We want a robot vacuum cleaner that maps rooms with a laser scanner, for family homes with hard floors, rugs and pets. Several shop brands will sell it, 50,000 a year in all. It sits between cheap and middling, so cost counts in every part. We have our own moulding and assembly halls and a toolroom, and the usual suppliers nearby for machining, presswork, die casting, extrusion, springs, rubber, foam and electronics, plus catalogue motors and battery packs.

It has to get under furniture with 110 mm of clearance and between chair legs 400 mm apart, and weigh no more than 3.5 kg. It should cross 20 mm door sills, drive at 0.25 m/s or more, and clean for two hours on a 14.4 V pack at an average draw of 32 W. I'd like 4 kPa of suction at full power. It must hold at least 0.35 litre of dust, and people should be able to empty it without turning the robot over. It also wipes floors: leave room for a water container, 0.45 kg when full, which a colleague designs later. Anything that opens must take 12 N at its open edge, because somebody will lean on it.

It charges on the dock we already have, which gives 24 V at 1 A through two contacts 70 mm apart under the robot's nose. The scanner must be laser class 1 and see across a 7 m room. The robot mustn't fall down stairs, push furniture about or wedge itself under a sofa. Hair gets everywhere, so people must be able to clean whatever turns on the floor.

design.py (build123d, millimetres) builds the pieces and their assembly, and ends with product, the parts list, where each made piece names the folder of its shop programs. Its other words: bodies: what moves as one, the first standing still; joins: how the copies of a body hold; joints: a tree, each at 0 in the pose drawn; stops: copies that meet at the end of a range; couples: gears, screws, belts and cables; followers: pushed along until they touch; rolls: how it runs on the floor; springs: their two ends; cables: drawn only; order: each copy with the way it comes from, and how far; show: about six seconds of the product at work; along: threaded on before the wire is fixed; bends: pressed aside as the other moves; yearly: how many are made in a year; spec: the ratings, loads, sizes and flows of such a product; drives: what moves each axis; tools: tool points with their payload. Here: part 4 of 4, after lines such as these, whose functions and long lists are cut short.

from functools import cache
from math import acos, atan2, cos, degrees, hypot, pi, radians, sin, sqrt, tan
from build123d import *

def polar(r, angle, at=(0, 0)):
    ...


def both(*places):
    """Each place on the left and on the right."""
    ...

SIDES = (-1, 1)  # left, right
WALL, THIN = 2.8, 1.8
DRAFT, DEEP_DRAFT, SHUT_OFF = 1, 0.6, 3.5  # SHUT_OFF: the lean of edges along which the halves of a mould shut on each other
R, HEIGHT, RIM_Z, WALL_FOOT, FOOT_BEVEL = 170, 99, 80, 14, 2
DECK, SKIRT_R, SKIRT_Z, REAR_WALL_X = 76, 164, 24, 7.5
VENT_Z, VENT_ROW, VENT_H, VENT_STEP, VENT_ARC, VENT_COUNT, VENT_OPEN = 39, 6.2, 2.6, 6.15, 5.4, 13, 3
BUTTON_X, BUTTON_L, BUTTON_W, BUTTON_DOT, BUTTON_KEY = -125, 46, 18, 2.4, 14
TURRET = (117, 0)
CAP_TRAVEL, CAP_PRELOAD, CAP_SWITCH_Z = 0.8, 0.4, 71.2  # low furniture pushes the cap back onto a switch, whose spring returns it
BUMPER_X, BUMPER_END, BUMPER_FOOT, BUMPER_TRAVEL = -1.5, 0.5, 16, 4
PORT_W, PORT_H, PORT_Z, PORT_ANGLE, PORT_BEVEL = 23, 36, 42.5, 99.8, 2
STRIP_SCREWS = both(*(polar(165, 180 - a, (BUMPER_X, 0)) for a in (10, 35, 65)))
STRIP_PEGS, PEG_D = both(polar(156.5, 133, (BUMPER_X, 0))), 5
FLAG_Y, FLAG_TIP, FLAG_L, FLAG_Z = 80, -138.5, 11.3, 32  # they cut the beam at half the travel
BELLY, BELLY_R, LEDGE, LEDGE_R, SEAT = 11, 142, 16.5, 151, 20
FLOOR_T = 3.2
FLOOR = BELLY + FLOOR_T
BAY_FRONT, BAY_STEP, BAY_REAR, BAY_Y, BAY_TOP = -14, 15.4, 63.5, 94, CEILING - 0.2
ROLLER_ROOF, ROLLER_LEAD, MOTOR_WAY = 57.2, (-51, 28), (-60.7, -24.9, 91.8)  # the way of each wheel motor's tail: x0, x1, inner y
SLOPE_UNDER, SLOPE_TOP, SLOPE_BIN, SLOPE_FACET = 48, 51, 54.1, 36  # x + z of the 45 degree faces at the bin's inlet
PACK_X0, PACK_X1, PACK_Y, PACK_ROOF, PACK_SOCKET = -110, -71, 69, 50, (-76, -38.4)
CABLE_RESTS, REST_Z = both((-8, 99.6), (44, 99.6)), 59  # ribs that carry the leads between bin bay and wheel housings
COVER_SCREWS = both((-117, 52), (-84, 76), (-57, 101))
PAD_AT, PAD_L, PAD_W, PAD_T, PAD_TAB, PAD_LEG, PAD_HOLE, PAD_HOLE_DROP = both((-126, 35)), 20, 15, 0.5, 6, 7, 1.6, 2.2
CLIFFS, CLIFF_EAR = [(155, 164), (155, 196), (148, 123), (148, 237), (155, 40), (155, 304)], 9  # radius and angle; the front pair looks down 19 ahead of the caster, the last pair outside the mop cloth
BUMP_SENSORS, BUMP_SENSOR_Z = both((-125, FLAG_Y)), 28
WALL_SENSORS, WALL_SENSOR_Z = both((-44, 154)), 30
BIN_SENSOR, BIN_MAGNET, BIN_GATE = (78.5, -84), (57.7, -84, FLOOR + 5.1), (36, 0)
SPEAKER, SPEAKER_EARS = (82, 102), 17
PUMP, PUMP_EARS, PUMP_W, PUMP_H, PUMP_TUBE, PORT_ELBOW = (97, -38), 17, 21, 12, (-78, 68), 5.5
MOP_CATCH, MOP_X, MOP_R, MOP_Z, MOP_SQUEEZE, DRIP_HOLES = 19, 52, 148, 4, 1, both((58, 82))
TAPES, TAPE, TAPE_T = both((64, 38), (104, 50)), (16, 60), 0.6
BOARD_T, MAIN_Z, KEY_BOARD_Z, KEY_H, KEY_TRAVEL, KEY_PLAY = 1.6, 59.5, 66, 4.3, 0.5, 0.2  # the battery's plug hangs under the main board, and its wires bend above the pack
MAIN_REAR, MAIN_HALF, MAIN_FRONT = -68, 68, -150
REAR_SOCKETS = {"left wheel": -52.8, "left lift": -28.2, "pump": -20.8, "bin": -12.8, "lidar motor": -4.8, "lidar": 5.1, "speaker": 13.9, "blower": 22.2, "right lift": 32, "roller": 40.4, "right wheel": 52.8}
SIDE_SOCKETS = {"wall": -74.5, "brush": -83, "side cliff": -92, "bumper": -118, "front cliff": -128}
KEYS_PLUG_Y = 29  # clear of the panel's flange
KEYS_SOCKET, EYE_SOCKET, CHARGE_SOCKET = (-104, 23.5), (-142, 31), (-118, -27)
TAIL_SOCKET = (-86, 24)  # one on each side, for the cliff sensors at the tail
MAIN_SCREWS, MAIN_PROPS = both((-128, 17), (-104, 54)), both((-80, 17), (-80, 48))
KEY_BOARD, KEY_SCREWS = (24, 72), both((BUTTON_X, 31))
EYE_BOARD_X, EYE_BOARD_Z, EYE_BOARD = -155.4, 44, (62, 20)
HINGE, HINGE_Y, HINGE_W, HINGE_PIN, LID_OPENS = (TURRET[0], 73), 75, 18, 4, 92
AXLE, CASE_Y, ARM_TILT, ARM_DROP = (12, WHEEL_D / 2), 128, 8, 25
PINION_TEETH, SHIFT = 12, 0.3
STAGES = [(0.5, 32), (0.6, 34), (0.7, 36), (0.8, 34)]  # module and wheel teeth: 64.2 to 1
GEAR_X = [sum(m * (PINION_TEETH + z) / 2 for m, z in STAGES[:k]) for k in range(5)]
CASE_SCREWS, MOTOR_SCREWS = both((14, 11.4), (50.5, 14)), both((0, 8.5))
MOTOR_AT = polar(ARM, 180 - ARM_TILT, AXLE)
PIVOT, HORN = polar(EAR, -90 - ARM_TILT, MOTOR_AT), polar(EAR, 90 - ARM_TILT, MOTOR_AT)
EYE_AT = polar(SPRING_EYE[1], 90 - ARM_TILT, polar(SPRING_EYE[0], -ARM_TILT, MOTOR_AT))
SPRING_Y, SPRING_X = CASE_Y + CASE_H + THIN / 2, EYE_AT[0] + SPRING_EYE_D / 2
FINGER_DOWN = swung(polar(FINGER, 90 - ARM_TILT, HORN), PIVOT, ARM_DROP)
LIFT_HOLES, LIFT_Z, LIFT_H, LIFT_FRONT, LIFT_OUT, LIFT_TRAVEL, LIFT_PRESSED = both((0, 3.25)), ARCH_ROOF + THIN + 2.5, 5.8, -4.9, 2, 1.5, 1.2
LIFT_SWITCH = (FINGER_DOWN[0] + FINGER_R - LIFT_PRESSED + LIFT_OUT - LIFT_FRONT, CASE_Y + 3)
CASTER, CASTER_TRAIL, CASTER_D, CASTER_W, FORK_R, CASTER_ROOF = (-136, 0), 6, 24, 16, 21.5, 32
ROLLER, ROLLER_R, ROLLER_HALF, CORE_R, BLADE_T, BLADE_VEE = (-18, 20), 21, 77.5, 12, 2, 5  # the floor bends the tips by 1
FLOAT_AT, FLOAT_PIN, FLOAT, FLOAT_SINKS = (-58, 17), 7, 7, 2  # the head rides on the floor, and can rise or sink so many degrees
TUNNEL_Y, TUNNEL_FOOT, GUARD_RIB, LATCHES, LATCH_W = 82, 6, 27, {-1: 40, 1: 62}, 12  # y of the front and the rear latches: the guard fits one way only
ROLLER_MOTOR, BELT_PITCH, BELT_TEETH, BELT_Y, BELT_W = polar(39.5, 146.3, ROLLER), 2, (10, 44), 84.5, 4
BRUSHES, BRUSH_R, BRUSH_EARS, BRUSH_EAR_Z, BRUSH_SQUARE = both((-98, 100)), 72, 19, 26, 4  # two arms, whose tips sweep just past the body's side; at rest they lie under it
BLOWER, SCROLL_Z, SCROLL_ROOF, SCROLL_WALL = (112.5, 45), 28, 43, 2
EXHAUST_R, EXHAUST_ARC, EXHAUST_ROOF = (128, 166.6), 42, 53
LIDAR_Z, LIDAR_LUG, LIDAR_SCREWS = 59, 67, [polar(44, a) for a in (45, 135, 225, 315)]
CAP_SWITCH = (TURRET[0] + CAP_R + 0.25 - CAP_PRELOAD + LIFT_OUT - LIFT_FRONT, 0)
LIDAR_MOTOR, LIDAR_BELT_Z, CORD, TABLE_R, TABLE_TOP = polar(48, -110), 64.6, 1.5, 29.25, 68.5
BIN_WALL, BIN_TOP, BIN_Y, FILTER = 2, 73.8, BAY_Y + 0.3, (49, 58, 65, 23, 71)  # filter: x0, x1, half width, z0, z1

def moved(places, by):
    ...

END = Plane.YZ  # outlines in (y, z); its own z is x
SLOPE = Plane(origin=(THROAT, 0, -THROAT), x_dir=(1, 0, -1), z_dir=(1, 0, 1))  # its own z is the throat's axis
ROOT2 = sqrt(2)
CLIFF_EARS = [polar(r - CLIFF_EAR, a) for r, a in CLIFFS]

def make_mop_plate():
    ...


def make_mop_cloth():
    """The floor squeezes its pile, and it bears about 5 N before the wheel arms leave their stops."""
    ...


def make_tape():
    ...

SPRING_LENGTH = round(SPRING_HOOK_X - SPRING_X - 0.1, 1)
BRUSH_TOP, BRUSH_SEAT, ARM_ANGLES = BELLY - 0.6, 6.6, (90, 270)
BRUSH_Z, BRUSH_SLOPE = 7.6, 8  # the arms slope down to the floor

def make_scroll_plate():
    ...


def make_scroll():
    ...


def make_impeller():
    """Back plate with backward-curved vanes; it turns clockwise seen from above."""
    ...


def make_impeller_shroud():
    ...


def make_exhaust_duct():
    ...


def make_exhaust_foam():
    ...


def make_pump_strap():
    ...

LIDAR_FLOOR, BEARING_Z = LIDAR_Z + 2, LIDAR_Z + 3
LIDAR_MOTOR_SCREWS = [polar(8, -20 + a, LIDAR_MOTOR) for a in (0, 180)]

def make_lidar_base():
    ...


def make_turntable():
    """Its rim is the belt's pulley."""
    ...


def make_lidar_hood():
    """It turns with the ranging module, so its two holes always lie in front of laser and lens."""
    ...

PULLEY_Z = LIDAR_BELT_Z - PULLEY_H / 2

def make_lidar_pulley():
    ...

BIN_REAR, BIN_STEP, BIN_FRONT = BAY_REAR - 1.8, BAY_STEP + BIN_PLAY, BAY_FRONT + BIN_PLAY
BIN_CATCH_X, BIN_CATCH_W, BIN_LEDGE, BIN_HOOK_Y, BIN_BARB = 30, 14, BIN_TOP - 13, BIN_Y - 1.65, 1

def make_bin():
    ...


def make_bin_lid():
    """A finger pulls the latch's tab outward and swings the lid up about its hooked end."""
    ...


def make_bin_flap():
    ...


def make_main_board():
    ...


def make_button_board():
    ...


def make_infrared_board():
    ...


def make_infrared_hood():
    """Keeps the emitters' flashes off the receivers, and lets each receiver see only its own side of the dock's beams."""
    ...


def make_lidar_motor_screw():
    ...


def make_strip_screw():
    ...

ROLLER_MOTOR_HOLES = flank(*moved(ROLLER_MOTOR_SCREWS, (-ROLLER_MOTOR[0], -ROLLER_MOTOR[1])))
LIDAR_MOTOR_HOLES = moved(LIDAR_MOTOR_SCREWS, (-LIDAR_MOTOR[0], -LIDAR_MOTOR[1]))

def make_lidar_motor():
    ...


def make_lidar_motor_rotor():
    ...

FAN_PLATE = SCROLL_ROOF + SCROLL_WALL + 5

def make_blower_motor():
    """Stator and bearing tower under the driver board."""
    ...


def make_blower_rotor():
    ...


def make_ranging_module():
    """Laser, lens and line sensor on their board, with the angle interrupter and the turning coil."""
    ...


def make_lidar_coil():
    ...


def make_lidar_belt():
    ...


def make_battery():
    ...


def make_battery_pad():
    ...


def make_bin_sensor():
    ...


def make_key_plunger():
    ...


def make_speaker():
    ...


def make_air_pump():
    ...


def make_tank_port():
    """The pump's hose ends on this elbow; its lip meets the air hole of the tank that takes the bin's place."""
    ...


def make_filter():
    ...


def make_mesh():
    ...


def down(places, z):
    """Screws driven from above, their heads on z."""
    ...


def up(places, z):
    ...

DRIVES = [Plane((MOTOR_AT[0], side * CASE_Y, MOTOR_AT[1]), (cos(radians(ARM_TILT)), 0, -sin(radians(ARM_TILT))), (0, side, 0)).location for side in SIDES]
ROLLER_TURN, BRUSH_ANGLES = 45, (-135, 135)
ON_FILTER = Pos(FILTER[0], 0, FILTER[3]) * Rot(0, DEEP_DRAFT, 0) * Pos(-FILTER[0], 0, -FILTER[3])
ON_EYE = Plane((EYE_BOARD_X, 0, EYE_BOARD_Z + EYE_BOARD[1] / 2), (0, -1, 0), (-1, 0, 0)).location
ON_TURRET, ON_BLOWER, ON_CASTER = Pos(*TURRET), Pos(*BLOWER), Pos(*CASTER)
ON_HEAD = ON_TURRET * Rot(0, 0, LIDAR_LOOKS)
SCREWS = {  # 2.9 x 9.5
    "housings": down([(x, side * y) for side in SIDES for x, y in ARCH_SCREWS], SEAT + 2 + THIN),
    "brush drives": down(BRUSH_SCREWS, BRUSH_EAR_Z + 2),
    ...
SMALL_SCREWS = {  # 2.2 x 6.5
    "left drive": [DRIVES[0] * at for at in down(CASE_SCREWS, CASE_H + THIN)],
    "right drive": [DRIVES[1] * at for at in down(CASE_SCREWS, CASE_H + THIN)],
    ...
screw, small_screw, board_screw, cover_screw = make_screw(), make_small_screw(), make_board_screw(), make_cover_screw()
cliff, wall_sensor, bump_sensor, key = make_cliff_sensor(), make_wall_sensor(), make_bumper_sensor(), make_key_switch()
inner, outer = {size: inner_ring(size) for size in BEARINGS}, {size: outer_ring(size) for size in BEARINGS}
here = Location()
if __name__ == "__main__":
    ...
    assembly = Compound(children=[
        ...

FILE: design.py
        ON_BLOWER * make_scroll_plate(),  # Scroll plate-1
        ON_BLOWER * make_scroll(),  # Scroll-1
        ON_BLOWER * make_impeller(),  # Impeller-1
        ON_BLOWER * make_impeller_shroud(),  # Impeller shroud-1
        ON_BLOWER * make_blower_motor(),  # Blower motor-1
        ON_BLOWER * make_blower_rotor(),  # Blower rotor-1
        here * make_exhaust_duct(),  # Exhaust duct-1
        Rot(0, 0, -30) * Pos(150.5, 0, (EXHAUST_ROOF + LEDGE + FLOOR_T) / 2) * END.location * make_exhaust_foam(),  # Exhaust foam-1
        ON_TURRET * make_lidar_base(),  # Lidar base-1
        ON_TURRET * make_lidar_coil(),  # Lidar coil-1
        ON_TURRET * Pos(0, 0, BEARING_Z) * inner["6803"],  # Lidar bearing inner ring-1
        ON_TURRET * Pos(0, 0, BEARING_Z) * outer["6803"],  # Lidar bearing outer ring-1
        ON_HEAD * make_turntable(),  # Turntable-1
        ON_HEAD * make_ranging_module(),  # Lidar ranging module-1
        ON_HEAD * make_lidar_hood(),  # Lidar hood-1
        ON_TURRET * make_lidar_belt(),  # Lidar belt-1
        ON_TURRET * Pos(*LIDAR_MOTOR, LIDAR_Z) * make_lidar_motor(),  # Lidar motor-1
        ON_TURRET * Pos(*LIDAR_MOTOR, LIDAR_Z) * make_lidar_motor_rotor(),  # Lidar motor rotor-1
        ON_TURRET * Pos(*LIDAR_MOTOR, PULLEY_Z) * make_lidar_pulley(),  # Lidar pulley-1
        *[ON_TURRET * at * make_lidar_motor_screw() for at in down(LIDAR_MOTOR_SCREWS, LIDAR_FLOOR)],  # Lidar motor screw
        here * make_bin(),  # Bin-1
        here * make_bin_lid(),  # Bin lid-1
        SLOPE.location * Pos(0, 0, SLOPE_BIN / ROOT2 + BIN_WALL) * make_bin_flap(),  # Bin flap-1
        ON_FILTER * make_filter(),  # HEPA filter-1
        here * make_mesh(),  # Mesh screen-1
        here * make_mop_plate(),  # Mop plate-1
        here * make_mop_cloth(),  # Mop cloth-1
        *[at * make_tape() for at in down(TAPES, MOP_Z + TAPE_T)],  # Hook tape
        *[at * make_tape() for at in down(TAPES, MOP_Z)],  # Loop tape
        Pos(BAY_REAR, *PUMP_TUBE) * make_tank_port(),  # Tank port-1
        Pos(*PUMP) * make_air_pump(),  # Air pump-1
        Pos(*PUMP) * make_pump_strap(),  # Pump strap-1
        Pos(*SPEAKER) * make_speaker(),  # Speaker-1
        here * make_battery(),  # Battery-1
        Pos((PACK_X0 + PACK_X1) / 2, 0, PACK_ROOF - 2.5) * make_battery_pad(),  # Battery pad-1
        Pos(0, 0, MAIN_Z) * make_main_board(),  # Main board-1
        Pos(BUTTON_X, 0, KEY_BOARD_Z) * make_button_board(),  # Button board-1
        *[Pos(x, y, KEY_BOARD_Z + BOARD_T) * key for x, y in both((BUTTON_X, BUTTON_KEY))],  # Key switch
        *[Pos(x, y, KEY_BOARD_Z + BOARD_T) * make_key_plunger() for x, y in both((BUTTON_X, BUTTON_KEY))],  # Key plunger
        ON_EYE * make_infrared_board(),  # Infrared board-1
        ON_EYE * make_infrared_hood(),  # Infrared hood-1
        *[Pos(*at) * Rot(0, 0, a) * cliff for at, (_, a) in zip(CLIFF_EARS, CLIFFS)],  # Cliff sensor
        *[Pos(*at) * wall_sensor for at in WALL_SENSORS],  # Wall sensor
        *[Pos(*at) * bump_sensor for at in BUMP_SENSORS],  # Bumper sensor
        Pos(*BIN_SENSOR) * make_bin_sensor(),  # Bin sensor-1
        *[at * screw for group in SCREWS.values() for at in group],  # Screw
        *[at * small_screw for group in SMALL_SCREWS.values() for at in group],  # Small screw
        *[at * board_screw for at in down(MAIN_SCREWS, MAIN_Z + BOARD_T)],  # Board screw
        *[at * cover_screw for at in up(COVER_SCREWS, BELLY - 2)],  # Cover screw
        *[at * make_strip_screw() for at in up(STRIP_SCREWS, BUMPER_FOOT - THIN)],  # Strip screw
    ])


# ---------------------------------------------------------------- product

WHITE, BLACK, GREY = "white plastic", "black plastic", "grey plastic"
HANDS = ("left", "right")
X, Y, Z = [1, 0, 0], [0, 1, 0], [0, 0, 1]
AHEAD, LEFT, BELOW = [-1, 0, 0], [0, -1, 0], [0, 0, -1]


def made(material, finish, *names, **more):
    return {name: {"folder": name.lower().replace(" ", "_"), "material": material, "finish": finish, **more} for name in names}


def unit(name, finish, material, grams, **more):
    return {"bought": name, "finish": finish, "material": material, "grams": grams, **more}


def tapped(places, d, pitch):
    return [{"male": False, "d": d, "pitch": pitch, "from": [x, y, 0], "to": [x, y, -4]} for x, y in places]


def copies(piece, first, last=None):
    return [f"{piece}-{k}" for k in range(first, (last or first) + 1)]


def screws(group):
    """The names of one group's screws."""
    piece, groups = ("Screw", SCREWS) if group in SCREWS else ("Small screw", SMALL_SCREWS)
    before = sum(len(groups[g]) for g in list(groups)[: list(groups).index(group)])
    return copies(piece, before + 1, before + len(groups[group]))


def put(names, way=None, travel=30, **more):
    return {"put": [names] if isinstance(names, str) else names, **({"from": way, "travel": travel} if way else {}), **more}


def hinge_joint(name, on, at, axis, **more):
    return {"name": name, "type": "hinge", "on": on, "moves": name, "at": list(at), "axis": axis, **more}


def slide_joint(name, at, axis, travel, start=0, **more):
    return {**hinge_joint(name, "frame", at, axis, range=[start, travel], **more), "type": "slide"}


def rings(bearing, k=1):
    return [f"{bearing} bearing inner ring-{k}", f"{bearing} bearing outer ring-{k}"]


WHEEL_MOTOR = "brushed DC motor 370, 14.4 V 5400 rpm 3.5 mNm, with Hall encoder and suppression capacitor"
ROLLER_DRIVE = "brushed DC motor 385, 14.4 V 5800 rpm 11 mNm, knurled shaft, with suppression capacitor"
LIDAR_DRIVE = "brushed DC motor 300, 5 V 2000 rpm 1 mNm, with suppression capacitor"
BRUSH_DRIVE = "DC gear motor 50:1, 14.4 V 160 rpm 30 mNm, with suppression capacitor"
MICROSWITCH, KEY = "lever microswitch 12.8 x 6.5 x 5.8, 30 V 1 A", "tactile switch 6 x 6 x 4.3, 1.6 N"
FASTENER = "hook-and-loop fastener 16 x 60"
BLOWER_DRIVE = "brushless DC motor with driver and Hall speed output, 14.4 V 21 W 20000 rpm, knurled shaft"

PIECES = {
    **made("ABS", WHITE, "Chassis", "Top shell", "Bottom cover", "Lid", "Front panel", "Rear panel", "Turret cap", "Bumper", "Bumper strip", "Left wheel housing", "Right wheel housing", "Inlet duct", "Exhaust duct"),
    **made("ABS", GREY, "Gear case", "Gear cover", "Wheel hub", "Roller housing", "Belt cover", "Roller guard", "Mop plate"),
    **made("ABS", BLACK, "Lidar base", "Turntable", "Roller core", "Infrared hood"),
    **made("ABS", "#0a78f0 plastic", "Lidar hood"),
    **made("ABS", "clear", "Bin", "Bin lid"),
    **made("PC", "#dcdade plastic", "Button panel"),
    **made("PC", "#0c0c0e plastic", "Front window", "Side window"),  # dyed to pass infrared
    **made("acetal (POM)", WHITE, "First gear", "Third gear", "Motor pulley", "Roller pulley", "Drive dog", "Bearing cap", "Caster fork"),
    **made("PA6", "#e8e2cf plastic", "Second gear", "Output gear"),
    **made("PA6", BLACK, "Caster wheel"),
    **made("PA6-GF30", WHITE, "Lid hinge"),
    **made("PBT-GF30", BLACK, "Scroll", "Scroll plate", "Impeller", "Impeller shroud"),
    **made("TPU", "black rubber", "Tyre", "Side brush"),
    **made("rubber NBR", "black rubber", "Pump strap", "Guard lip"),
    **made("rubber EPDM", "black rubber", "Throat"),
    **made("rubber NBR", "#e8641e rubber", "Roller blade"),
    **made("rubber NBR", "black rubber", "Bin flap", flexible=True),
    **made("foam", "black foam", "Exhaust foam", "Inlet gasket", "Blower gasket", "Filter gasket", "Battery pad"),
    **made("felt", "#8fb4d9 fabric", "Mop cloth"),  # microfibre
    **made("brass C360", "brass", "Pinion", "Lidar pulley"),
    **made("brass C260", "nickel", "Charge pad"),
    **made("cold-heading steel C10C", "zinc steel", "Axle"),
    **made("cold-heading steel C10C", "nickel", "Caster stem"),
    **made("stainless spring steel 301", "stainless steel", "Bumper spring", flexible=True),
    **made("spring steel", "steel", "Arm spring"),
    **made("FR4", "green", "Main board", "Button board", "Infrared board"),
    "Screw": {"bought": "TAPPING 2.9x9.5"},
    "Board screw": {"bought": "TAPPING 2.9x6.5"},
    "Small screw": {"bought": "TAPPING 2.2x6.5"},
    "Switch screw": {"bought": "TAPPING 2.2x9.5"},
    "Cover screw": unit("countersunk thread-forming screw 2.9 x 9.5", "zinc steel", "steel", 0.5, threads=[{"male": True, "d": 2.9, "pitch": -1.3, "from": [0, 0, -1.4], "to": [0, 0, -9.5]}]),
    "Strip screw": unit("countersunk thread-forming screw 2.2 x 6.5", "zinc steel", "steel", 0.2, threads=[{"male": True, "d": 2.2, "pitch": -0.8, "from": [0, 0, -0.9], "to": [0, 0, -6.5]}]),
    "Wheel motor screw": {"bought": "ISO7045 M3x5"},  # all motor screws have a nylon locking patch
    "Roller motor screw": {"bought": "ISO7045 M2.5x5"},
    "Lidar motor screw": {"bought": "ISO7045 M2x4"},
    "Gear pin": {"bought": "ISO2338 2x14"},
    "Pivot rod": {"bought": "ISO2338 4x26"},
    "Caster axle": {"bought": "ISO2338 3x24"},
    "Stem clip": {"bought": "DIN6799 4"},
    "Magnet": {"bought": "MAGNET 6x2"},
    **{f"{name} bearing {ring} ring": {"bought": f"BEARING {size}"} for name, size in (("Drive", 686), ("Cover", 684), ("Roller", 626), ("Lidar", 6803)) for ring in ("inner", "outer")},
    "Wheel motor": unit(WHEEL_MOTOR, "steel", "steel", 42, threads=tapped(MOTOR_SCREWS, 3, 0.5)),
    "Wheel motor rotor": unit(WHEEL_MOTOR, "blackened steel", "steel", 16),
    "Roller motor": unit(ROLLER_DRIVE, "steel", "steel", 54, threads=tapped(ROLLER_MOTOR_HOLES, 2.5, 0.45)),
    "Roller motor rotor": unit(ROLLER_DRIVE, "steel", "steel", 22),
    "Lidar motor": unit(LIDAR_DRIVE, "steel", "steel", 17, threads=tapped(LIDAR_MOTOR_HOLES, 2, 0.4)),
    "Lidar motor rotor": unit(LIDAR_DRIVE, "steel", "steel", 5),
    "Brush gearmotor": unit(BRUSH_DRIVE, GREY, "steel", 43),
    "Brush shaft": unit(BRUSH_DRIVE, WHITE, "acetal (POM)", 2),
    "Blower motor": unit(BLOWER_DRIVE, "#1d5c8c paint", "steel", 38),
    "Blower rotor": unit(BLOWER_DRIVE, "steel", "steel", 19),
    "Lidar ranging module": unit("lidar triangulation module, 785 nm class 1, 8 m, with optical encoder and power coil", BLACK, "PC", 42),  # fed by induction: it has no lead
    "Lidar coil": unit("rotary transformer coil with optical data link, 5 V 1.5 W", "copper", "copper", 8),
    "Lidar belt": unit("O-ring belt 65 x 1.5", "black rubber", "rubber NBR", 0.5),
    "Roller belt": unit("toothed belt GT2, 136 long, 4 wide", "black rubber", "rubber CR", 1),
    "Bristle strip": unit("nylon bristle strip 153 x 10", BLACK, "PA6", 2),
    "Bristle tuft": unit("nylon bristle tuft 54 long", BLACK, "PA6", 0.3),
    "HEPA filter": unit("pleated HEPA filter 130 x 48 x 9", "white paper", "paper", 22),
    "Mesh screen": unit("nylon mesh pre-filter 130 x 48", GREY, "PA6", 6),
    "Battery": unit("lithium-ion battery 4S2P 18650, 14.4 V 5.2 Ah, with protection board and thermistor", "#2467c9 plastic", "PVC", 390),
    "Air pump": unit("diaphragm air pump 5 V 1 W", GREY, "ABS", 16),
    "Tank port": unit("EPDM elbow grommet for 2 mm hose", "black rubber", "rubber EPDM", 0.3),
    "Hook tape": unit(FASTENER, WHITE, "PA6", 0.3),
    "Loop tape": unit(FASTENER, "white fabric", "fabric", 0.3),
    "Speaker": unit("speaker 28 mm 8 ohm 1 W", BLACK, "ABS", 8),
    "Cliff sensor": unit("infrared cliff sensor 3.3 V", BLACK, "PC", 3),
    "Wall sensor": unit("infrared wall sensor 3.3 V", BLACK, "PC", 4),
    "Bumper sensor": unit("optical gap sensor 3.3 V", BLACK, "PC", 1.5),
    "Bin sensor": unit("Hall sensor 3.3 V", BLACK, "PC", 1),
    "Lift switch": unit(MICROSWITCH, BLACK, "PA6", 0.9),
    "Lift plunger": unit(MICROSWITCH, "red plastic", "PA6", 0.1),
    "Turret switch": unit(MICROSWITCH, BLACK, "PA6", 0.9),
    "Turret plunger": unit(MICROSWITCH, "red plastic", "PA6", 0.1),
    "Key switch": unit(KEY, GREY, "PA6", 0.25),  # it clicks at 0.25; the rest of the keys' travel is the give of board and panel
    "Key plunger": unit(KEY, BLACK, "PA6", 0.05),
}

BODIES = {
    "frame": ["Chassis-1"],
    "lid": ["Lid-1", *copies("Lid hinge", 1, 2), "Magnet-1", *screws("hinges")],
    "bin": ["Bin-1", "Bin lid-1", "Bin flap-1", "HEPA filter-1", "Filter gasket-2", "Mesh screen-1", "Magnet-3"],
    "bumper": ["Bumper-1", "Bumper strip-1", "Front window-1", *copies("Side window", 1, 2), *copies("Strip screw", 1, 6)],
    "turret": ["Turret cap-1"],
    "turret plunger": ["Turret plunger-1"],
    "keys": ["Button panel-1"],
    "caster": ["Caster fork-1", "Caster stem-1", "Stem clip-1", "Caster axle-1"],
    "caster wheel": ["Caster wheel-1"],
    "roller float": ["Roller housing-1", "Roller guard-1", "Guard lip-1", "Belt cover-1", "Roller belt-1", "Bearing cap-1", "Roller motor-1", *copies("Roller motor screw", 1, 2),
                     "Drive bearing outer ring-3", "Roller bearing inner ring-1", *screws("belt cover")],
    "roller": ["Roller core-1", "Roller pulley-1", "Drive dog-1", *copies("Roller blade", 1, 2), *copies("Bristle strip", 1, 2), "Drive bearing inner ring-3", "Roller bearing outer ring-1"],
    "roller rotor": ["Roller motor rotor-1", "Motor pulley-1"],
    "blower": ["Blower rotor-1", "Impeller-1", "Impeller shroud-1"],
    "lidar": ["Turntable-1", "Lidar ranging module-1", "Lidar hood-1", "Lidar bearing outer ring-1", *screws("head")],
    "lidar rotor": ["Lidar motor rotor-1", "Lidar pulley-1"],
}
JOINTS = [
    hinge_joint("lid", "frame", (HINGE[0], 0, HINGE[1]), Y, range=[0, LID_OPENS], holds_by="hand"),
    slide_joint("bin", (BIN_CATCH_X, 0, FLOOR), Z, 70, comes_out=True, holds_by=["Filter gasket-1", "Bin-1"], after={"lid": LID_OPENS}),
    slide_joint("bumper", (STRIP_PEGS[0][0], 0, SEAT), X, BUMPER_TRAVEL),  # a glancing knock moves one peg only
    slide_joint("keys", (BUTTON_X, 0, DECK), BELOW, KEY_TRAVEL, -KEY_PLAY, holds_by="hand"),
    slide_joint("turret", (*TURRET, LIDAR_LUG), X, CAP_TRAVEL, holds_by="load"),
    slide_joint("turret plunger", (*CAP_SWITCH, CAP_SWITCH_Z + LIFT_Z - FINGER_DOWN[1]), X, LIFT_TRAVEL - CAP_PRELOAD),
    hinge_joint("caster", "frame", (*CASTER, CASTER_ROOF), Z),
    hinge_joint("caster wheel", "caster", (CASTER[0] + CASTER_TRAIL, 0, CASTER_D / 2), Y),
    hinge_joint("roller float", "frame", (FLOAT_AT[0], 0, FLOAT_AT[1]), LEFT, range=[-FLOAT_SINKS, FLOAT], holds_by="load", lifted=True),  # it sinks below 0 only in a dip, or off the floor
    hinge_joint("roller", "roller float", (ROLLER[0], 0, ROLLER[1]), LEFT),  # it sweeps toward the lip, and the ends of its V lead
    hinge_joint("roller rotor", "roller float", (ROLLER_MOTOR[0], TUNNEL_Y, ROLLER_MOTOR[1]), LEFT),
    hinge_joint("blower", "frame", (*BLOWER, SCROLL_ROOF), BELOW),
    hinge_joint("lidar", "frame", (*TURRET, BEARING_Z), Z),
    hinge_joint("lidar rotor", "frame", (*moved([LIDAR_MOTOR], TURRET)[0], LIDAR_Z), Z),
]

JOINS = [
    ["Front panel-1", "Top shell-1", "glue"], ["Magnet-1", "Lid-1", "glue"], ["Magnet-2", "Top shell-1", "glue"], ["Magnet-3", "Bin-1", "glue"],
    *([pane, "Bumper-1", "glue"] for pane in ("Front window-1", *copies("Side window", 1, 2))),
    *([contact, "Chassis-1", "press"] for contact in copies("Charge pad", 1, 2)),  # the tabs are then twisted above the floor
    ["Caster stem-1", "Caster fork-1", "press"], ["Caster axle-1", "Caster fork-1", "snap"],
    ["Roller guard-1", "Roller housing-1", "snap"], ["Guard lip-1", "Roller guard-1", "glue"], ["Motor pulley-1", "Roller motor rotor-1", "press"], ["Drive dog-1", "Roller pulley-1", "press"],
    ["Drive bearing outer ring-3", "Roller housing-1", "press"], ["Drive bearing inner ring-3", "Roller pulley-1", "press"],
    ["Roller bearing outer ring-1", "Roller core-1", "glue"], ["Roller bearing inner ring-1", "Bearing cap-1", "press"],
    *([strip, "Roller core-1", "glue"] for strip in copies("Roller blade", 1, 2) + copies("Bristle strip", 1, 2)),  # elastic adhesive
    ["Throat-1", "Chassis-1", "glue"], ["Inlet duct-1", "Chassis-1", "glue"],  # a bead of sealant all round
    ["Inlet gasket-1", "Chassis-1", "glue"], ["Filter gasket-1", "Chassis-1", "glue"], ["Filter gasket-2", "HEPA filter-1", "glue"], ["Blower gasket-1", "Inlet duct-1", "glue"],
    ["Exhaust foam-1", "Exhaust duct-1", "glue"], ["Battery pad-1", "Chassis-1", "glue"], ["Tank port-1", "Chassis-1", "glue"], ["Infrared hood-1", "Infrared board-1", "glue"], ["Mesh screen-1", "Bin-1", "glue"],
    ["Impeller-1", "Blower rotor-1", "press"], ["Impeller shroud-1", "Impeller-1", "weld"],
    ["Lidar coil-1", "Lidar base-1", "glue"], ["Lidar bearing inner ring-1", "Lidar base-1", "glue"], ["Lidar bearing outer ring-1", "Turntable-1", "glue"],  # epoxy
    ["Lidar pulley-1", "Lidar motor rotor-1", "glue"],  # retaining compound
    ["Bin lid-1", "Bin-1", "snap"], ["Bin flap-1", "Bin-1", "glue"],  # the flap along its upper edge only, so that the air lifts it
    ["Mop plate-1", "Chassis-1", "snap"], *([tape, "Mop plate-1", "glue"] for tape in copies("Hook tape", 1, 4)), *([tape, "Mop cloth-1", "sew"] for tape in copies("Loop tape", 1, 4)),  # the cloth peels off for washing
    *([key, "Button board-1", "solder"] for key in copies("Key switch", 1, 2)),
]
STOPS = [
    {"joint": "lid", "at": 0, "between": ["Lid-1", "Top shell-1"]}, {"joint": "lid", "at": LID_OPENS, "between": ["Lid hinge-1", "Top shell-1"]},
    {"joint": "bin", "at": 0, "between": ["Bin-1", "Chassis-1"]},
    {"joint": "keys", "at": -KEY_PLAY, "between": ["Button panel-1", "Top shell-1"]}, {"joint": "keys", "at": KEY_TRAVEL, "between": ["Button panel-1", "Button board-1"]},
    *({"joint": "bumper", "at": end, "between": ["Bumper strip-1", "Chassis-1"]} for end in (0, BUMPER_TRAVEL)),
    *({"joint": "turret", "at": end, "between": ["Turret cap-1", "Top shell-1"]} for end in (0, CAP_TRAVEL)),
    {"joint": "roller float", "at": -FLOAT_SINKS, "between": ["Roller housing-1", "Bottom cover-1"]}, {"joint": "roller float", "at": FLOAT, "between": ["Roller housing-1", "Chassis-1"]},
]
COUPLES = [
    {"follows": "roller rotor", "drive": "roller", "between": ["Motor pulley-1", "Roller pulley-1"], "belt": "Roller belt-1"},
    {"follows": "lidar rotor", "drive": "lidar", "between": ["Lidar pulley-1", "Turntable-1"], "belt": "Lidar belt-1"},
]
MOTORS = [
    {"joint": "roller", "by": ["Roller motor-1", "Roller motor rotor-1"], "rated": 0.045, "peak": 0.18, "speed": 7800},
    {"joint": "blower", "by": ["Blower motor-1", "Blower rotor-1"], "rated": 0.008, "peak": 0.015, "speed": 120000},
    {"joint": "lidar", "by": ["Lidar motor-1", "Lidar motor rotor-1"], "rated": 0.005, "peak": 0.014, "speed": 1980},  # then the belt slips
]
FOLLOWERS = [{"joint": "turret plunger", "between": ["Turret plunger-1", "Turret cap-1"], "toward": -1}]
SPRINGS, DRIVE_STEPS, BRUSH_STEPS = [], [], []

for k, (hand, side, place) in enumerate(zip(HANDS, SIDES, DRIVES), 1):
    arm, wheel, out, inward = f"{hand} arm", f"{hand} wheel", [0, side, 0], [0, -side, 0]
    housing, brush_screw, tufts = f"{hand.title()} wheel housing-1", screws("brushes")[k - 1], copies("Bristle tuft", 2 * k - 1, 2 * k)
    pins, motor_screws = copies("Gear pin", 3 * k - 2, 3 * k), copies("Wheel motor screw", 2 * k - 1, 2 * k)
    train = [(f"{hand} rotor", f"Pinion-{k}"), *((f"{hand} {n} gear", f"{n.title()} gear-{k}") for n in ("first", "second", "third")), (wheel, f"Output gear-{k}")]
    BODIES[arm] = [f"Gear case-{k}", f"Gear cover-{k}", f"Wheel motor-{k}", f"Drive bearing outer ring-{k}", f"Cover bearing outer ring-{k}", *pins, *motor_screws, *screws(f"{hand} drive")]
    BODIES |= {body: [gear] for body, gear in train}
    BODIES[f"{hand} rotor"] += [f"Wheel motor rotor-{k}"]
    BODIES[wheel] += [f"Axle-{k}", f"Wheel hub-{k}", f"Tyre-{k}", f"Drive bearing inner ring-{k}", f"Cover bearing inner ring-{k}"]
    BODIES[f"{hand} brush"] = [f"Brush shaft-{k}", f"Side brush-{k}", brush_screw, *tufts]
    JOINTS += [hinge_joint(arm, "frame", (PIVOT[0], side * CASE_Y, PIVOT[1]), Y, range=[0, ARM_DROP], lifted=True), hinge_joint(f"{hand} brush", "frame", (*BRUSHES[k - 1], SEAT), [0, 0, side])]
    JOINTS += [hinge_joint(body, arm, (place * Pos(x, 0)).position, LEFT) for (body, _), x in zip(train, GEAR_X)]
    BODIES |= {f"{hand} lift": [f"Lift plunger-{k}"], f"{hand} key": [f"Key plunger-{k}"]}
    JOINTS += [slide_joint(f"{hand} lift", (LIFT_SWITCH[0], side * LIFT_SWITCH[1], FINGER_DOWN[1]), X, LIFT_TRAVEL), slide_joint(f"{hand} key", (BUTTON_X, side * BUTTON_KEY, KEY_BOARD_Z + KEY_H), BELOW, KEY_TRAVEL)]
    FOLLOWERS += [{"joint": f"{hand} lift", "between": [f"Lift plunger-{k}", f"Gear case-{k}"], "toward": -1}, {"joint": f"{hand} key", "between": [f"Key plunger-{k}", "Button panel-1"], "toward": -1}]
    COUPLES += [{"follows": fast[0], "drive": slow[0], "ratio": -teeth / PINION_TEETH, "between": [fast[1], slow[1]]} for fast, slow, (_, teeth) in zip(train, train[1:], STAGES)][::-1]
    JOINS += [[f"{a}-{k}", f"{b}-{k}", "press"] for a, b in (("Output gear", "Axle"), ("Wheel hub", "Axle"), ("Drive bearing outer ring", "Gear case"),
                                                            ("Cover bearing outer ring", "Gear cover"), ("Drive bearing inner ring", "Axle"), ("Cover bearing inner ring", "Axle"))]  # the inner rings are a push fit
    JOINS += [[f"Pinion-{k}", f"Wheel motor rotor-{k}", "glue"]]  # retaining compound; the flat drives
    JOINS += [[f"Tyre-{k}", f"Wheel hub-{k}", "overmould"], *([f"Side brush-{k}", t, "overmould"] for t in tufts)]
    STOPS += [{"joint": arm, "at": end, "between": [f"Gear case-{k}", housing]} for end in (0, ARM_DROP)]
    SPRINGS += [{"copy": f"Arm spring-{k}", "from": [arm, [SPRING_X + 0.05, side * SPRING_Y, EYE_AT[1]]], "to": ["frame", [SPRING_X + 0.05 + SPRING_LENGTH, side * SPRING_Y, EYE_AT[1]]]}]
    MOTORS += [{"joint": wheel, "by": [f"Wheel motor-{k}", f"Wheel motor rotor-{k}"], "rated": 0.16, "peak": 0.65, "speed": 500},
               {"joint": f"{hand} brush", "by": [f"Brush gearmotor-{k}", f"Brush shaft-{k}"], "rated": 0.03, "peak": 0.1, "speed": 960}]
    DRIVE_STEPS += [
        {"group": wheel, "steps": [put(f"Wheel hub-{k}"), put(f"Tyre-{k}", in_place="poured"), put(f"Axle-{k}", inward, 40)]},  # the tyre is moulded onto the hub
        {"group": f"{hand} cover", "steps": [put(f"Gear cover-{k}"), put(rings("Cover", k), inward, 10)]},
        {"group": f"{hand} drive", "steps": [
            put(f"Gear case-{k}"), put([f"Wheel motor-{k}", f"Wheel motor rotor-{k}"], inward), put(motor_screws, out), put(f"Pinion-{k}", out), put(rings("Drive", k), out), put(pins, out),
            put(f"@{wheel}", inward, 40), *(put(f"{n} gear-{k}", out) for n in ("First", "Third", "Second", "Output")), put(f"@{hand} cover", out), put(screws(f"{hand} drive"), out)]},
        put(f"@{hand} drive", Z, 90), put(f"Pivot rod-{k}", out, 50), put(housing, Z, 70), put(screws("housings")[3 * k - 3 : 3 * k], Z, 70), put(f"Arm spring-{k}", Z),
        put([f"Lift switch-{k}", f"Lift plunger-{k}"], Z, 20), put(copies("Switch screw", 2 * k - 1, 2 * k), Z),
        put([f"Brush gearmotor-{k}", f"Brush shaft-{k}"], Z, 70),
    ]
    BRUSH_STEPS += [{"group": f"{hand} brush", "steps": [put(f"Side brush-{k}"), *(put(t, [*polar(1, a + BRUSH_ANGLES[k - 1]), -tan(radians(BRUSH_SLOPE))]) for t, a in zip(tufts, ARM_ANGLES))]},
                    put(f"@{hand} brush", BELOW), put(brush_screw, BELOW)]  # the tufts are laid in the brush's mould

ORDER = [
    put("Chassis-1"),
    put(copies("Charge pad", 1, 2), BELOW),
    {"group": "caster wheel", "steps": [put("Caster wheel-1"), put("Caster axle-1", Y)]},
    {"group": "caster", "steps": [put("Caster fork-1"), put("Caster stem-1", Z), put("@caster wheel", BELOW)]},
    put("@caster", BELOW, 50), put("Stem clip-1", AHEAD, 8),
    put("Bumper spring-1", Z, 50), put(screws("leaf"), Z, 50),
    {"group": "eye", "steps": [put("Infrared board-1"), put("Infrared hood-1", AHEAD)]}, put("@eye", Z),
    *DRIVE_STEPS, put(screws("brush drives"), Z, 60),
    put([*copies("Cliff sensor", 1, 6), *copies("Wall sensor", 1, 2), *copies("Bumper sensor", 1, 2), "Bin sensor-1", "Speaker-1"], Z, 70), put(screws("sensors"), Z, 70),
    put("Air pump-1", Z, 70), put("Pump strap-1", Z, 70), put(screws("pump"), Z, 70), put("Tank port-1", Z),
    put("Inlet duct-1", Z, 70), put(screws("inlet"), Z, 70), put("Blower gasket-1", Z, 60), put("Filter gasket-1", path=[[-5, 0, 0], [0, 0, 60]]),
    {"group": "impeller", "steps": [put("Impeller-1"), put("Impeller shroud-1", BELOW)]},
    {"group": "blower", "steps": [put("Scroll-1"), put(["Blower motor-1", "Blower rotor-1"], Z), put(screws("fan"), Z), put("@impeller", BELOW)]},
    put("Scroll plate-1", Z, 60), put("@blower", Z, 60), put(screws("blower"), Z, 60),
    {"group": "exhaust", "steps": [put("Exhaust duct-1"), put("Exhaust foam-1", BELOW, 45)]},
    put("@exhaust", Z, 70), put(screws("exhaust"), Z, 70),
    put("Main board-1", Z), put(copies("Board screw", 1, 4), Z),
    put("Throat-1", BELOW, 60), put("Inlet gasket-1", Z, 50),
    {"group": "filter", "steps": [put("HEPA filter-1"), put("Filter gasket-2", X)]},
    {"group": "bin", "steps": [put("Bin-1"), put("Bin flap-1", Z, 50), put("Magnet-3", Z, 70), put("Mesh screen-1", Z, 60), put("@filter", [tan(radians(DEEP_DRAFT)), 0, 1], 60),
                               put("Bin lid-1", Z, turn={"at": [BIN_CATCH_X, -BIN_Y, BIN_TOP], "axis": X, "angle": 14})]},
    put("@bin", Z, 70),
    {"group": "lid", "steps": [put("Lid-1"), put([*copies("Lid hinge", 1, 2), "Magnet-1"], BELOW), put(screws("hinges"), BELOW)]},
    {"group": "keys", "steps": [put("Button board-1"), *(put([f"Key switch-{k}", f"Key plunger-{k}"], Z) for k in (1, 2))]},
    {"group": "turntable", "steps": [put("Turntable-1"), put(rings("Lidar"), BELOW)]},
    {"group": "lidar", "steps": [
        put("Lidar base-1"), put("Lidar coil-1", BELOW), put(["Lidar motor-1", "Lidar motor rotor-1"], BELOW), put(copies("Lidar motor screw", 1, 2), Z), put("Lidar pulley-1", Z),
        put("@turntable", Z), put("Lidar belt-1", in_place="wound"), put("Lidar ranging module-1", Z), put("Lidar hood-1", Z), put(screws("head"), Z)]},  # the O-ring is stretched on
    {"group": "top", "steps": [
        put("Top shell-1"), put("Magnet-2", Z), put("Front panel-1", Z), put("@lid", Z), put("Rear panel-1", Z), put(screws("panel"), BELOW, 70), put("Button panel-1", BELOW, 70), put("@keys", BELOW, 70),
        put(screws("keys"), BELOW, 70), put("Turret cap-1", BELOW, 90), put("@lidar", BELOW, 90), put(screws("lidar"), BELOW, 70),
        put(["Turret switch-1", "Turret plunger-1"], BELOW, 70), put(copies("Switch screw", 5, 6), BELOW, 70)]},
    put("@top", Z, 80), put(screws("shell"), BELOW, 70),
    {"group": "bumper", "steps": [put("Bumper-1"), put("Front window-1", AHEAD), put("Side window-1", Y), put("Side window-2", LEFT)]},
    put("@bumper", AHEAD, 180), put("Bumper strip-1", BELOW), put(copies("Strip screw", 1, 6), BELOW),
    {"group": "roller", "steps": [
        put("Roller core-1"), *(put(strip, [cos(radians(a + ROLLER_TURN)), 0, -sin(radians(a + ROLLER_TURN))]) for strip, a in zip(copies("Roller blade", 1, 2) + copies("Bristle strip", 1, 2), (0, 180, 90, 270))),
        put(rings("Roller"), LEFT), put("Bearing cap-1", LEFT), put("Drive dog-1", Y)]},
    {"group": "guard", "steps": [put("Roller guard-1"), put("Guard lip-1", BELOW)]},
    {"group": "roller module", "steps": [
        put("Roller housing-1"), put(["Roller motor-1", "Roller motor rotor-1"], path=[[0, -12, 0], [-40, 0, 0]]), put(copies("Roller motor screw", 1, 2), Y), put(rings("Drive", 3), Y),
        put("@roller", BELOW, 50), put("Roller pulley-1", Y), put("Motor pulley-1", Y), put("Roller belt-1", in_place="wound"), put("Belt cover-1", Y), put(screws("belt cover"), Y),  # the belt goes on with its pulleys
        put("@guard", BELOW)]},
    put("@roller module", BELOW, 70),
    put("Battery pad-1", BELOW, 60), put("Battery-1", BELOW, 60), put("Bottom cover-1", BELOW), put(copies("Cover screw", 1, 6), BELOW),
    *BRUSH_STEPS,
    {"group": "mop", "steps": [put("Mop cloth-1"), *(put([f"Loop tape-{k}", f"Hook tape-{k}"], Z) for k in range(1, 5)), put("Mop plate-1", Z)]}, put("@mop", BELOW),
]


def wire(d, points, colour, ends_on):
    """One wire along straight runs with round bends; its last bend is slack if it ends on a moving body."""
    ways = [(b - a).normalized() for a, b in zip(points, points[1:])]
    through = [(points[0], ways[0])]
    for corner, before, after in zip(points[1:], ways, ways[1:]):
        tangent = 3.3 * d * tan(radians(before.get_angle(after)) / 2)
        through += [(corner - before * tangent, before), (corner + after * tangent, after)]
    through = [["frame", *([round(v, 2) for v in vector] for vector in pair)] for pair in [*through[: -2 if ends_on else None], (points[-1], ways[-1])]]
    through[-1][0] = ends_on or "frame"
    return {"d": d, "finish": colour if colour == "clear" else f"{colour} rubber", "through": through}


def lead(d, colours, *corners, ends_on=None):
    """Wires side by side, one of each colour."""
    runs = [(Vector(b) - Vector(a)).normalized() for a, b in zip(corners, corners[1:])]
    across = max((Vector(x, y, 1) for x in SIDES for y in SIDES), key=lambda way: min(way.cross(run).length for run in runs))
    wires = []
    for k, colour in enumerate(colours):
        aside = across * 0.85 * d * (k - (len(colours) - 1) / 2)
        points = [Vector(corner) + aside for corner in corners]
        for end in (0, -1):
            points[end] -= runs[end] * aside.dot(runs[end])
        wires.append(wire(d, points, colour, ends_on))
    return wires


PLUG_Z, PLUG_IN = MAIN_Z + BOARD_T + 2.4, 3
CHANNEL_Y, OVERHEAD = BAY_Y + 7, 70  # between bin bay and wheel housing; over the wheel arms
PAIR, SIGNALS, BOTH = ("red", "black"), ("grey",), ("red", "black", "grey")  # grey: a sheathed bundle of fine cores


def from_rear(socket, lane):
    return (MAIN_REAR - PLUG_IN, REAR_SOCKETS[socket], PLUG_Z), (lane, REAR_SOCKETS[socket], PLUG_Z)


def from_side(socket, side, out):
    return (SIDE_SOCKETS[socket], side * (MAIN_HALF - PLUG_IN), PLUG_Z), (SIDE_SOCKETS[socket], side * out, PLUG_Z)


def to_tail(socket, lane, side, z, x):
    return *from_rear(socket, lane), (lane, side * CHANNEL_Y, z), (x, side * CHANNEL_Y, z)


def drop(at, z0, z1):
    return (*at, z0), (*at, z1)


def pack_wire(k, colour):
    """From the pack's end along its rounded edge, and up to the socket under the board."""
    x, y = PACK_SOCKET[0], PACK_SOCKET[1] - 2.5 * k
    lane, z = PACK_X1 - 1 - 1.4 * (k % 2), 45.8 + 1.4 * (k // 2 + 1)
    return lead(1.3, [colour], (lane, -PACK_Y + 4, z), (lane, y - 4, z), (x + 1, y, MAIN_Z - 7))


def pad_wire(k, colour, z):
    x, y = PAD_AT[k]
    return lead(1.4, [colour], *drop((CHARGE_SOCKET[0], CHARGE_SOCKET[1] + 1.25 * SIDES[k]), MAIN_Z - 5, 42), *drop((x + (PAD_L - PAD_T) / 2, y), z, BELLY + PAD_LEG))


# Rails: 14.4 V from the battery (two 3 A pins a pole, 5 A fuse) behind a main switch, which the start key or the dock closes and the controller holds; 5 V 2 A from a step-down
#   converter, fed by the battery or the dock; 3.3 V 0.8 A from a regulator; 24 V 1 A from the dock's pads to a charger that needs no controller.
# 14.4 V: wheel motors on two DRV8870 bridges (1 A limit), their Hall encoders on timer inputs: wheel leads. Roller (2 A stalled) and side brushes (0.4 A) on low-side
#   switches with shunts: roller and brush leads. Blower (1.5 A) with its own driver, PWM in and speed out: blower lead.
# 5 V: lidar motor and air pump on low-side switches, lidar coil with the serial link, speaker on a class-D amplifier: a lead each.
# 3.3 V: six cliff and two wall sensors on analogue inputs; two bumper sensors, two lift switches, the bin sensor, the keys and the infrared board on inputs: a lead each;
#   the turret switch on an input, through the lidar's lead.
# No lead fits a socket of another voltage: XH for battery and dock, PH for 14.4 V loads, ZH for 5 V motors, PicoBlade for the speaker, GH for signals (six ways for the 5 V lidar).
# The start key stops all drives, and so does a wheel that hangs right down on its lift switch.
CABLES = [
    *(w for k, colour in enumerate(("red", "red", "white", "black", "black"), -2) for w in pack_wire(k, colour)), *pad_wire(0, "red", 30), *pad_wire(1, "black", 42),
    *lead(1, BOTH, (BUTTON_X + KEY_BOARD[0] / 2 - PLUG_IN, KEYS_PLUG_Y, OVERHEAD - 0.3), (BUTTON_X + KEY_BOARD[0] / 2 + 2, KEYS_PLUG_Y, OVERHEAD - 0.3), *drop(KEYS_SOCKET, OVERHEAD - 0.3, PLUG_Z + 1)),
    *lead(1, BOTH, *drop((EYE_BOARD_X - BOARD_T - 2.1, 0), EYE_BOARD_Z + EYE_BOARD[1] - PLUG_IN, OVERHEAD), *drop(EYE_SOCKET, OVERHEAD, PLUG_Z + 1)),
    *lead(1.4, PAIR, *from_rear("roller", -58), *drop(ROLLER_LEAD, PLUG_Z + 2, 48), (ROLLER_MOTOR[0], TUNNEL_Y - 40, 48), ends_on="roller float"),
    *lead(1.3, BOTH, *to_tail("blower", -34, 1, 66, 76), (76, BLOWER[1], 66), *drop((BLOWER[0] - 13.5, BLOWER[1]), 66, FAN_PLATE + 4)),
    *lead(1, PAIR, *to_tail("speaker", -29, 1, REST_Z + 3, SPEAKER[0] + 10), (SPEAKER[0] + 10, CHANNEL_Y, SEAT + 1.5)),
    *lead(1.5, SIGNALS, *to_tail("bin", -37, -1, REST_Z + 2, BIN_SENSOR[0] - 8), *drop((BIN_SENSOR[0] - 8, BIN_SENSOR[1]), 40, SEAT + 4)),
    *lead(1, PAIR, *to_tail("pump", -40, -1, 64, 84), (84, -CHANNEL_Y, 50), (84, -40, 50), *drop((92, -25), 42, SEAT - 4 + PUMP_H)),
    *lead(1, PAIR, *to_tail("lidar motor", -33, -1, 67, 87.5), (87.5, -CHANNEL_Y, 50), (87.5, -68, 50), (94, -60, 39), *drop((101, -50), 39, LIDAR_Z - 12.3)),
    *lead(1, BOTH, *to_tail("lidar", -29, -1, 70.5, 91.5), (91.5, -CHANNEL_Y, 50), (91.5, -72, 50), (112, -57, 51), (TURRET[0], -40, 51), *drop((TURRET[0], -9), 51, LIDAR_Z - 1.2)),
    *lead(3.6, ["clear"], (PUMP[0] - 6, PUMP[1] - 23, SEAT + 2), (PUMP[0] - 6, PUMP_TUBE[0], SEAT + 2), *drop((BAY_REAR + PORT_ELBOW, PUMP_TUBE[0]), 44, PUMP_TUBE[1] - 8)),  # air to the tank's port
    *lead(1, PAIR, (CAP_SWITCH[0] - 1, -6.4, CAP_SWITCH_Z - 3), (CAP_SWITCH[0] - 1, -13, CAP_SWITCH_Z - 3), (156, -13, 56.3), *((x, 0, 56.3) for x in (140, TURRET[0] + 13)), (TURRET[0] + 9, 0, LIDAR_Z - 1.2)),
]
for hand, side, cliffs in zip(HANDS, SIDES, (CLIFFS[1::2], CLIFFS[::2])):
    CABLES += [
        *lead(1.2, BOTH, *from_rear(f"{hand} wheel", -56), (-56, side * 70, 66), *drop((MOTOR_AT[0] + 1.3, side * (CASE_Y - 33.5)), 68, MOTOR_AT[1] + 9.6), ends_on=f"{hand} arm"),
        *lead(1, PAIR, *from_rear(f"{hand} lift", -63), (-63, side * 42, OVERHEAD), (-63, side * 104, OVERHEAD), (-30, side * 110, 66), *((LIFT_SWITCH[0] - 3, side * y, LIFT_Z + 3) for y in (116, LIFT_SWITCH[1] - 6.4))),
        *lead(1.1, PAIR, *from_side("brush", side, 92), *drop((BRUSHES[0][0] + 6, side * abs(BRUSHES[0][1])), PLUG_Z, 52)),
        *lead(1.5, SIGNALS, *from_side("wall", side, 84), (-72, side * 100, OVERHEAD), (-68, side * 138, OVERHEAD), *drop((WALL_SENSORS[0][0] + 13, side * abs(WALL_SENSORS[0][1])), OVERHEAD, PORT_Z + 13)),
        *lead(1.5, SIGNALS, *from_side("side cliff", side, 76), (-90, side * 88, 68), *drop(polar(*cliffs[1]), 68, 30)),
        *lead(1.5, SIGNALS, *from_side("bumper", side, FLAG_Y), *drop((BUMP_SENSORS[0][0] - 6, side * FLAG_Y), 48, FLAG_Z + 4)),
        *lead(1.5, SIGNALS, *from_side("front cliff", side, 75), (-130, side * 75, 49), *drop(polar(*cliffs[0]), 49, 30)),
        *lead(1.5, SIGNALS, *drop((TAIL_SOCKET[0], side * TAIL_SOCKET[1]), PLUG_Z + 1, OVERHEAD + 1), (-42.7, side * TAIL_SOCKET[1], OVERHEAD + 1),
              (-42.7, side * (CHANNEL_Y + 3), OVERHEAD + 1), (80, side * (CHANNEL_Y + 3), OVERHEAD + 1), *drop(polar(*cliffs[2]), 60, 30)),  # outside the other leads to the tail
    ]
CLEANING = lambda seconds: {"lidar": 360 * seconds, "roller": 720 * seconds, "blower": 1440 * seconds, "left brush": 480 * seconds, "right brush": 480 * seconds}

product = {
    "name": "Lidar robot vacuum cleaner",
    "yearly": 50000,
    "pieces": PIECES,
    "bodies": BODIES,
    "joins": JOINS,
    "joints": JOINTS,
    "stops": STOPS,
    "couples": COUPLES,
    "followers": FOLLOWERS,
    "drives": MOTORS,
    "springs": SPRINGS,
    "bends": [["Bumper spring-1", "Bumper-1"], ["Throat-1", "Roller housing-1"]],
    "rolls": {"along": AHEAD, "wheels": [["left wheel", "Tyre-1"], ["right wheel", "Tyre-2"], ["caster wheel", "Caster wheel-1"]]},
    "tools": [{"on": "Bin-1", "at": [BIN_REAR - 25, 0, FLOOR + BIN_WALL], "payload_kg": 0.45}],  # the water of the tank that takes the bin's place; tank and dock are left out
    "cables": CABLES,
    "order": ORDER,
    "show": [
        {"move": {"roll": 300, **CLEANING(2)}, "seconds": 2, "steady": True},
        {"move": {"bumper": BUMPER_TRAVEL, "turret": CAP_TRAVEL, "roller float": FLOAT, **CLEANING(2.5)}, "seconds": 0.5, "steady": True},
        {"move": {"roll": 120, "bumper": 0, "turret": 0, "roller float": 0, **CLEANING(4)}, "seconds": 1.5, "steady": True},
        {"move": {"lid": LID_OPENS}, "seconds": 1},
        {"move": {"bin": 70}, "seconds": 0.8},
        {"move": {"bin": 0}, "seconds": 0.6},
        {"move": {"lid": 0}, "seconds": 0.8},
    ],
    "spec": {"size": [346, 340, 99], "grams": 3100, "volts": 14.4, "watts": 32, "run_hours": 2,  # the mean draw; 40 W at full suction
             "loads": [{"joint": "lid", "newtons": 12}],  # at the open lid's edge; 19 N there would tip the robot over the mop's rim
             "flows": [{"of": "air", "bar": 0.04, "in": [ROLLER[0] + 14, 0, TUNNEL_FOOT], "out": [*polar(R - WALL - 2, -30), VENT_Z], "bore": 10}]},
}
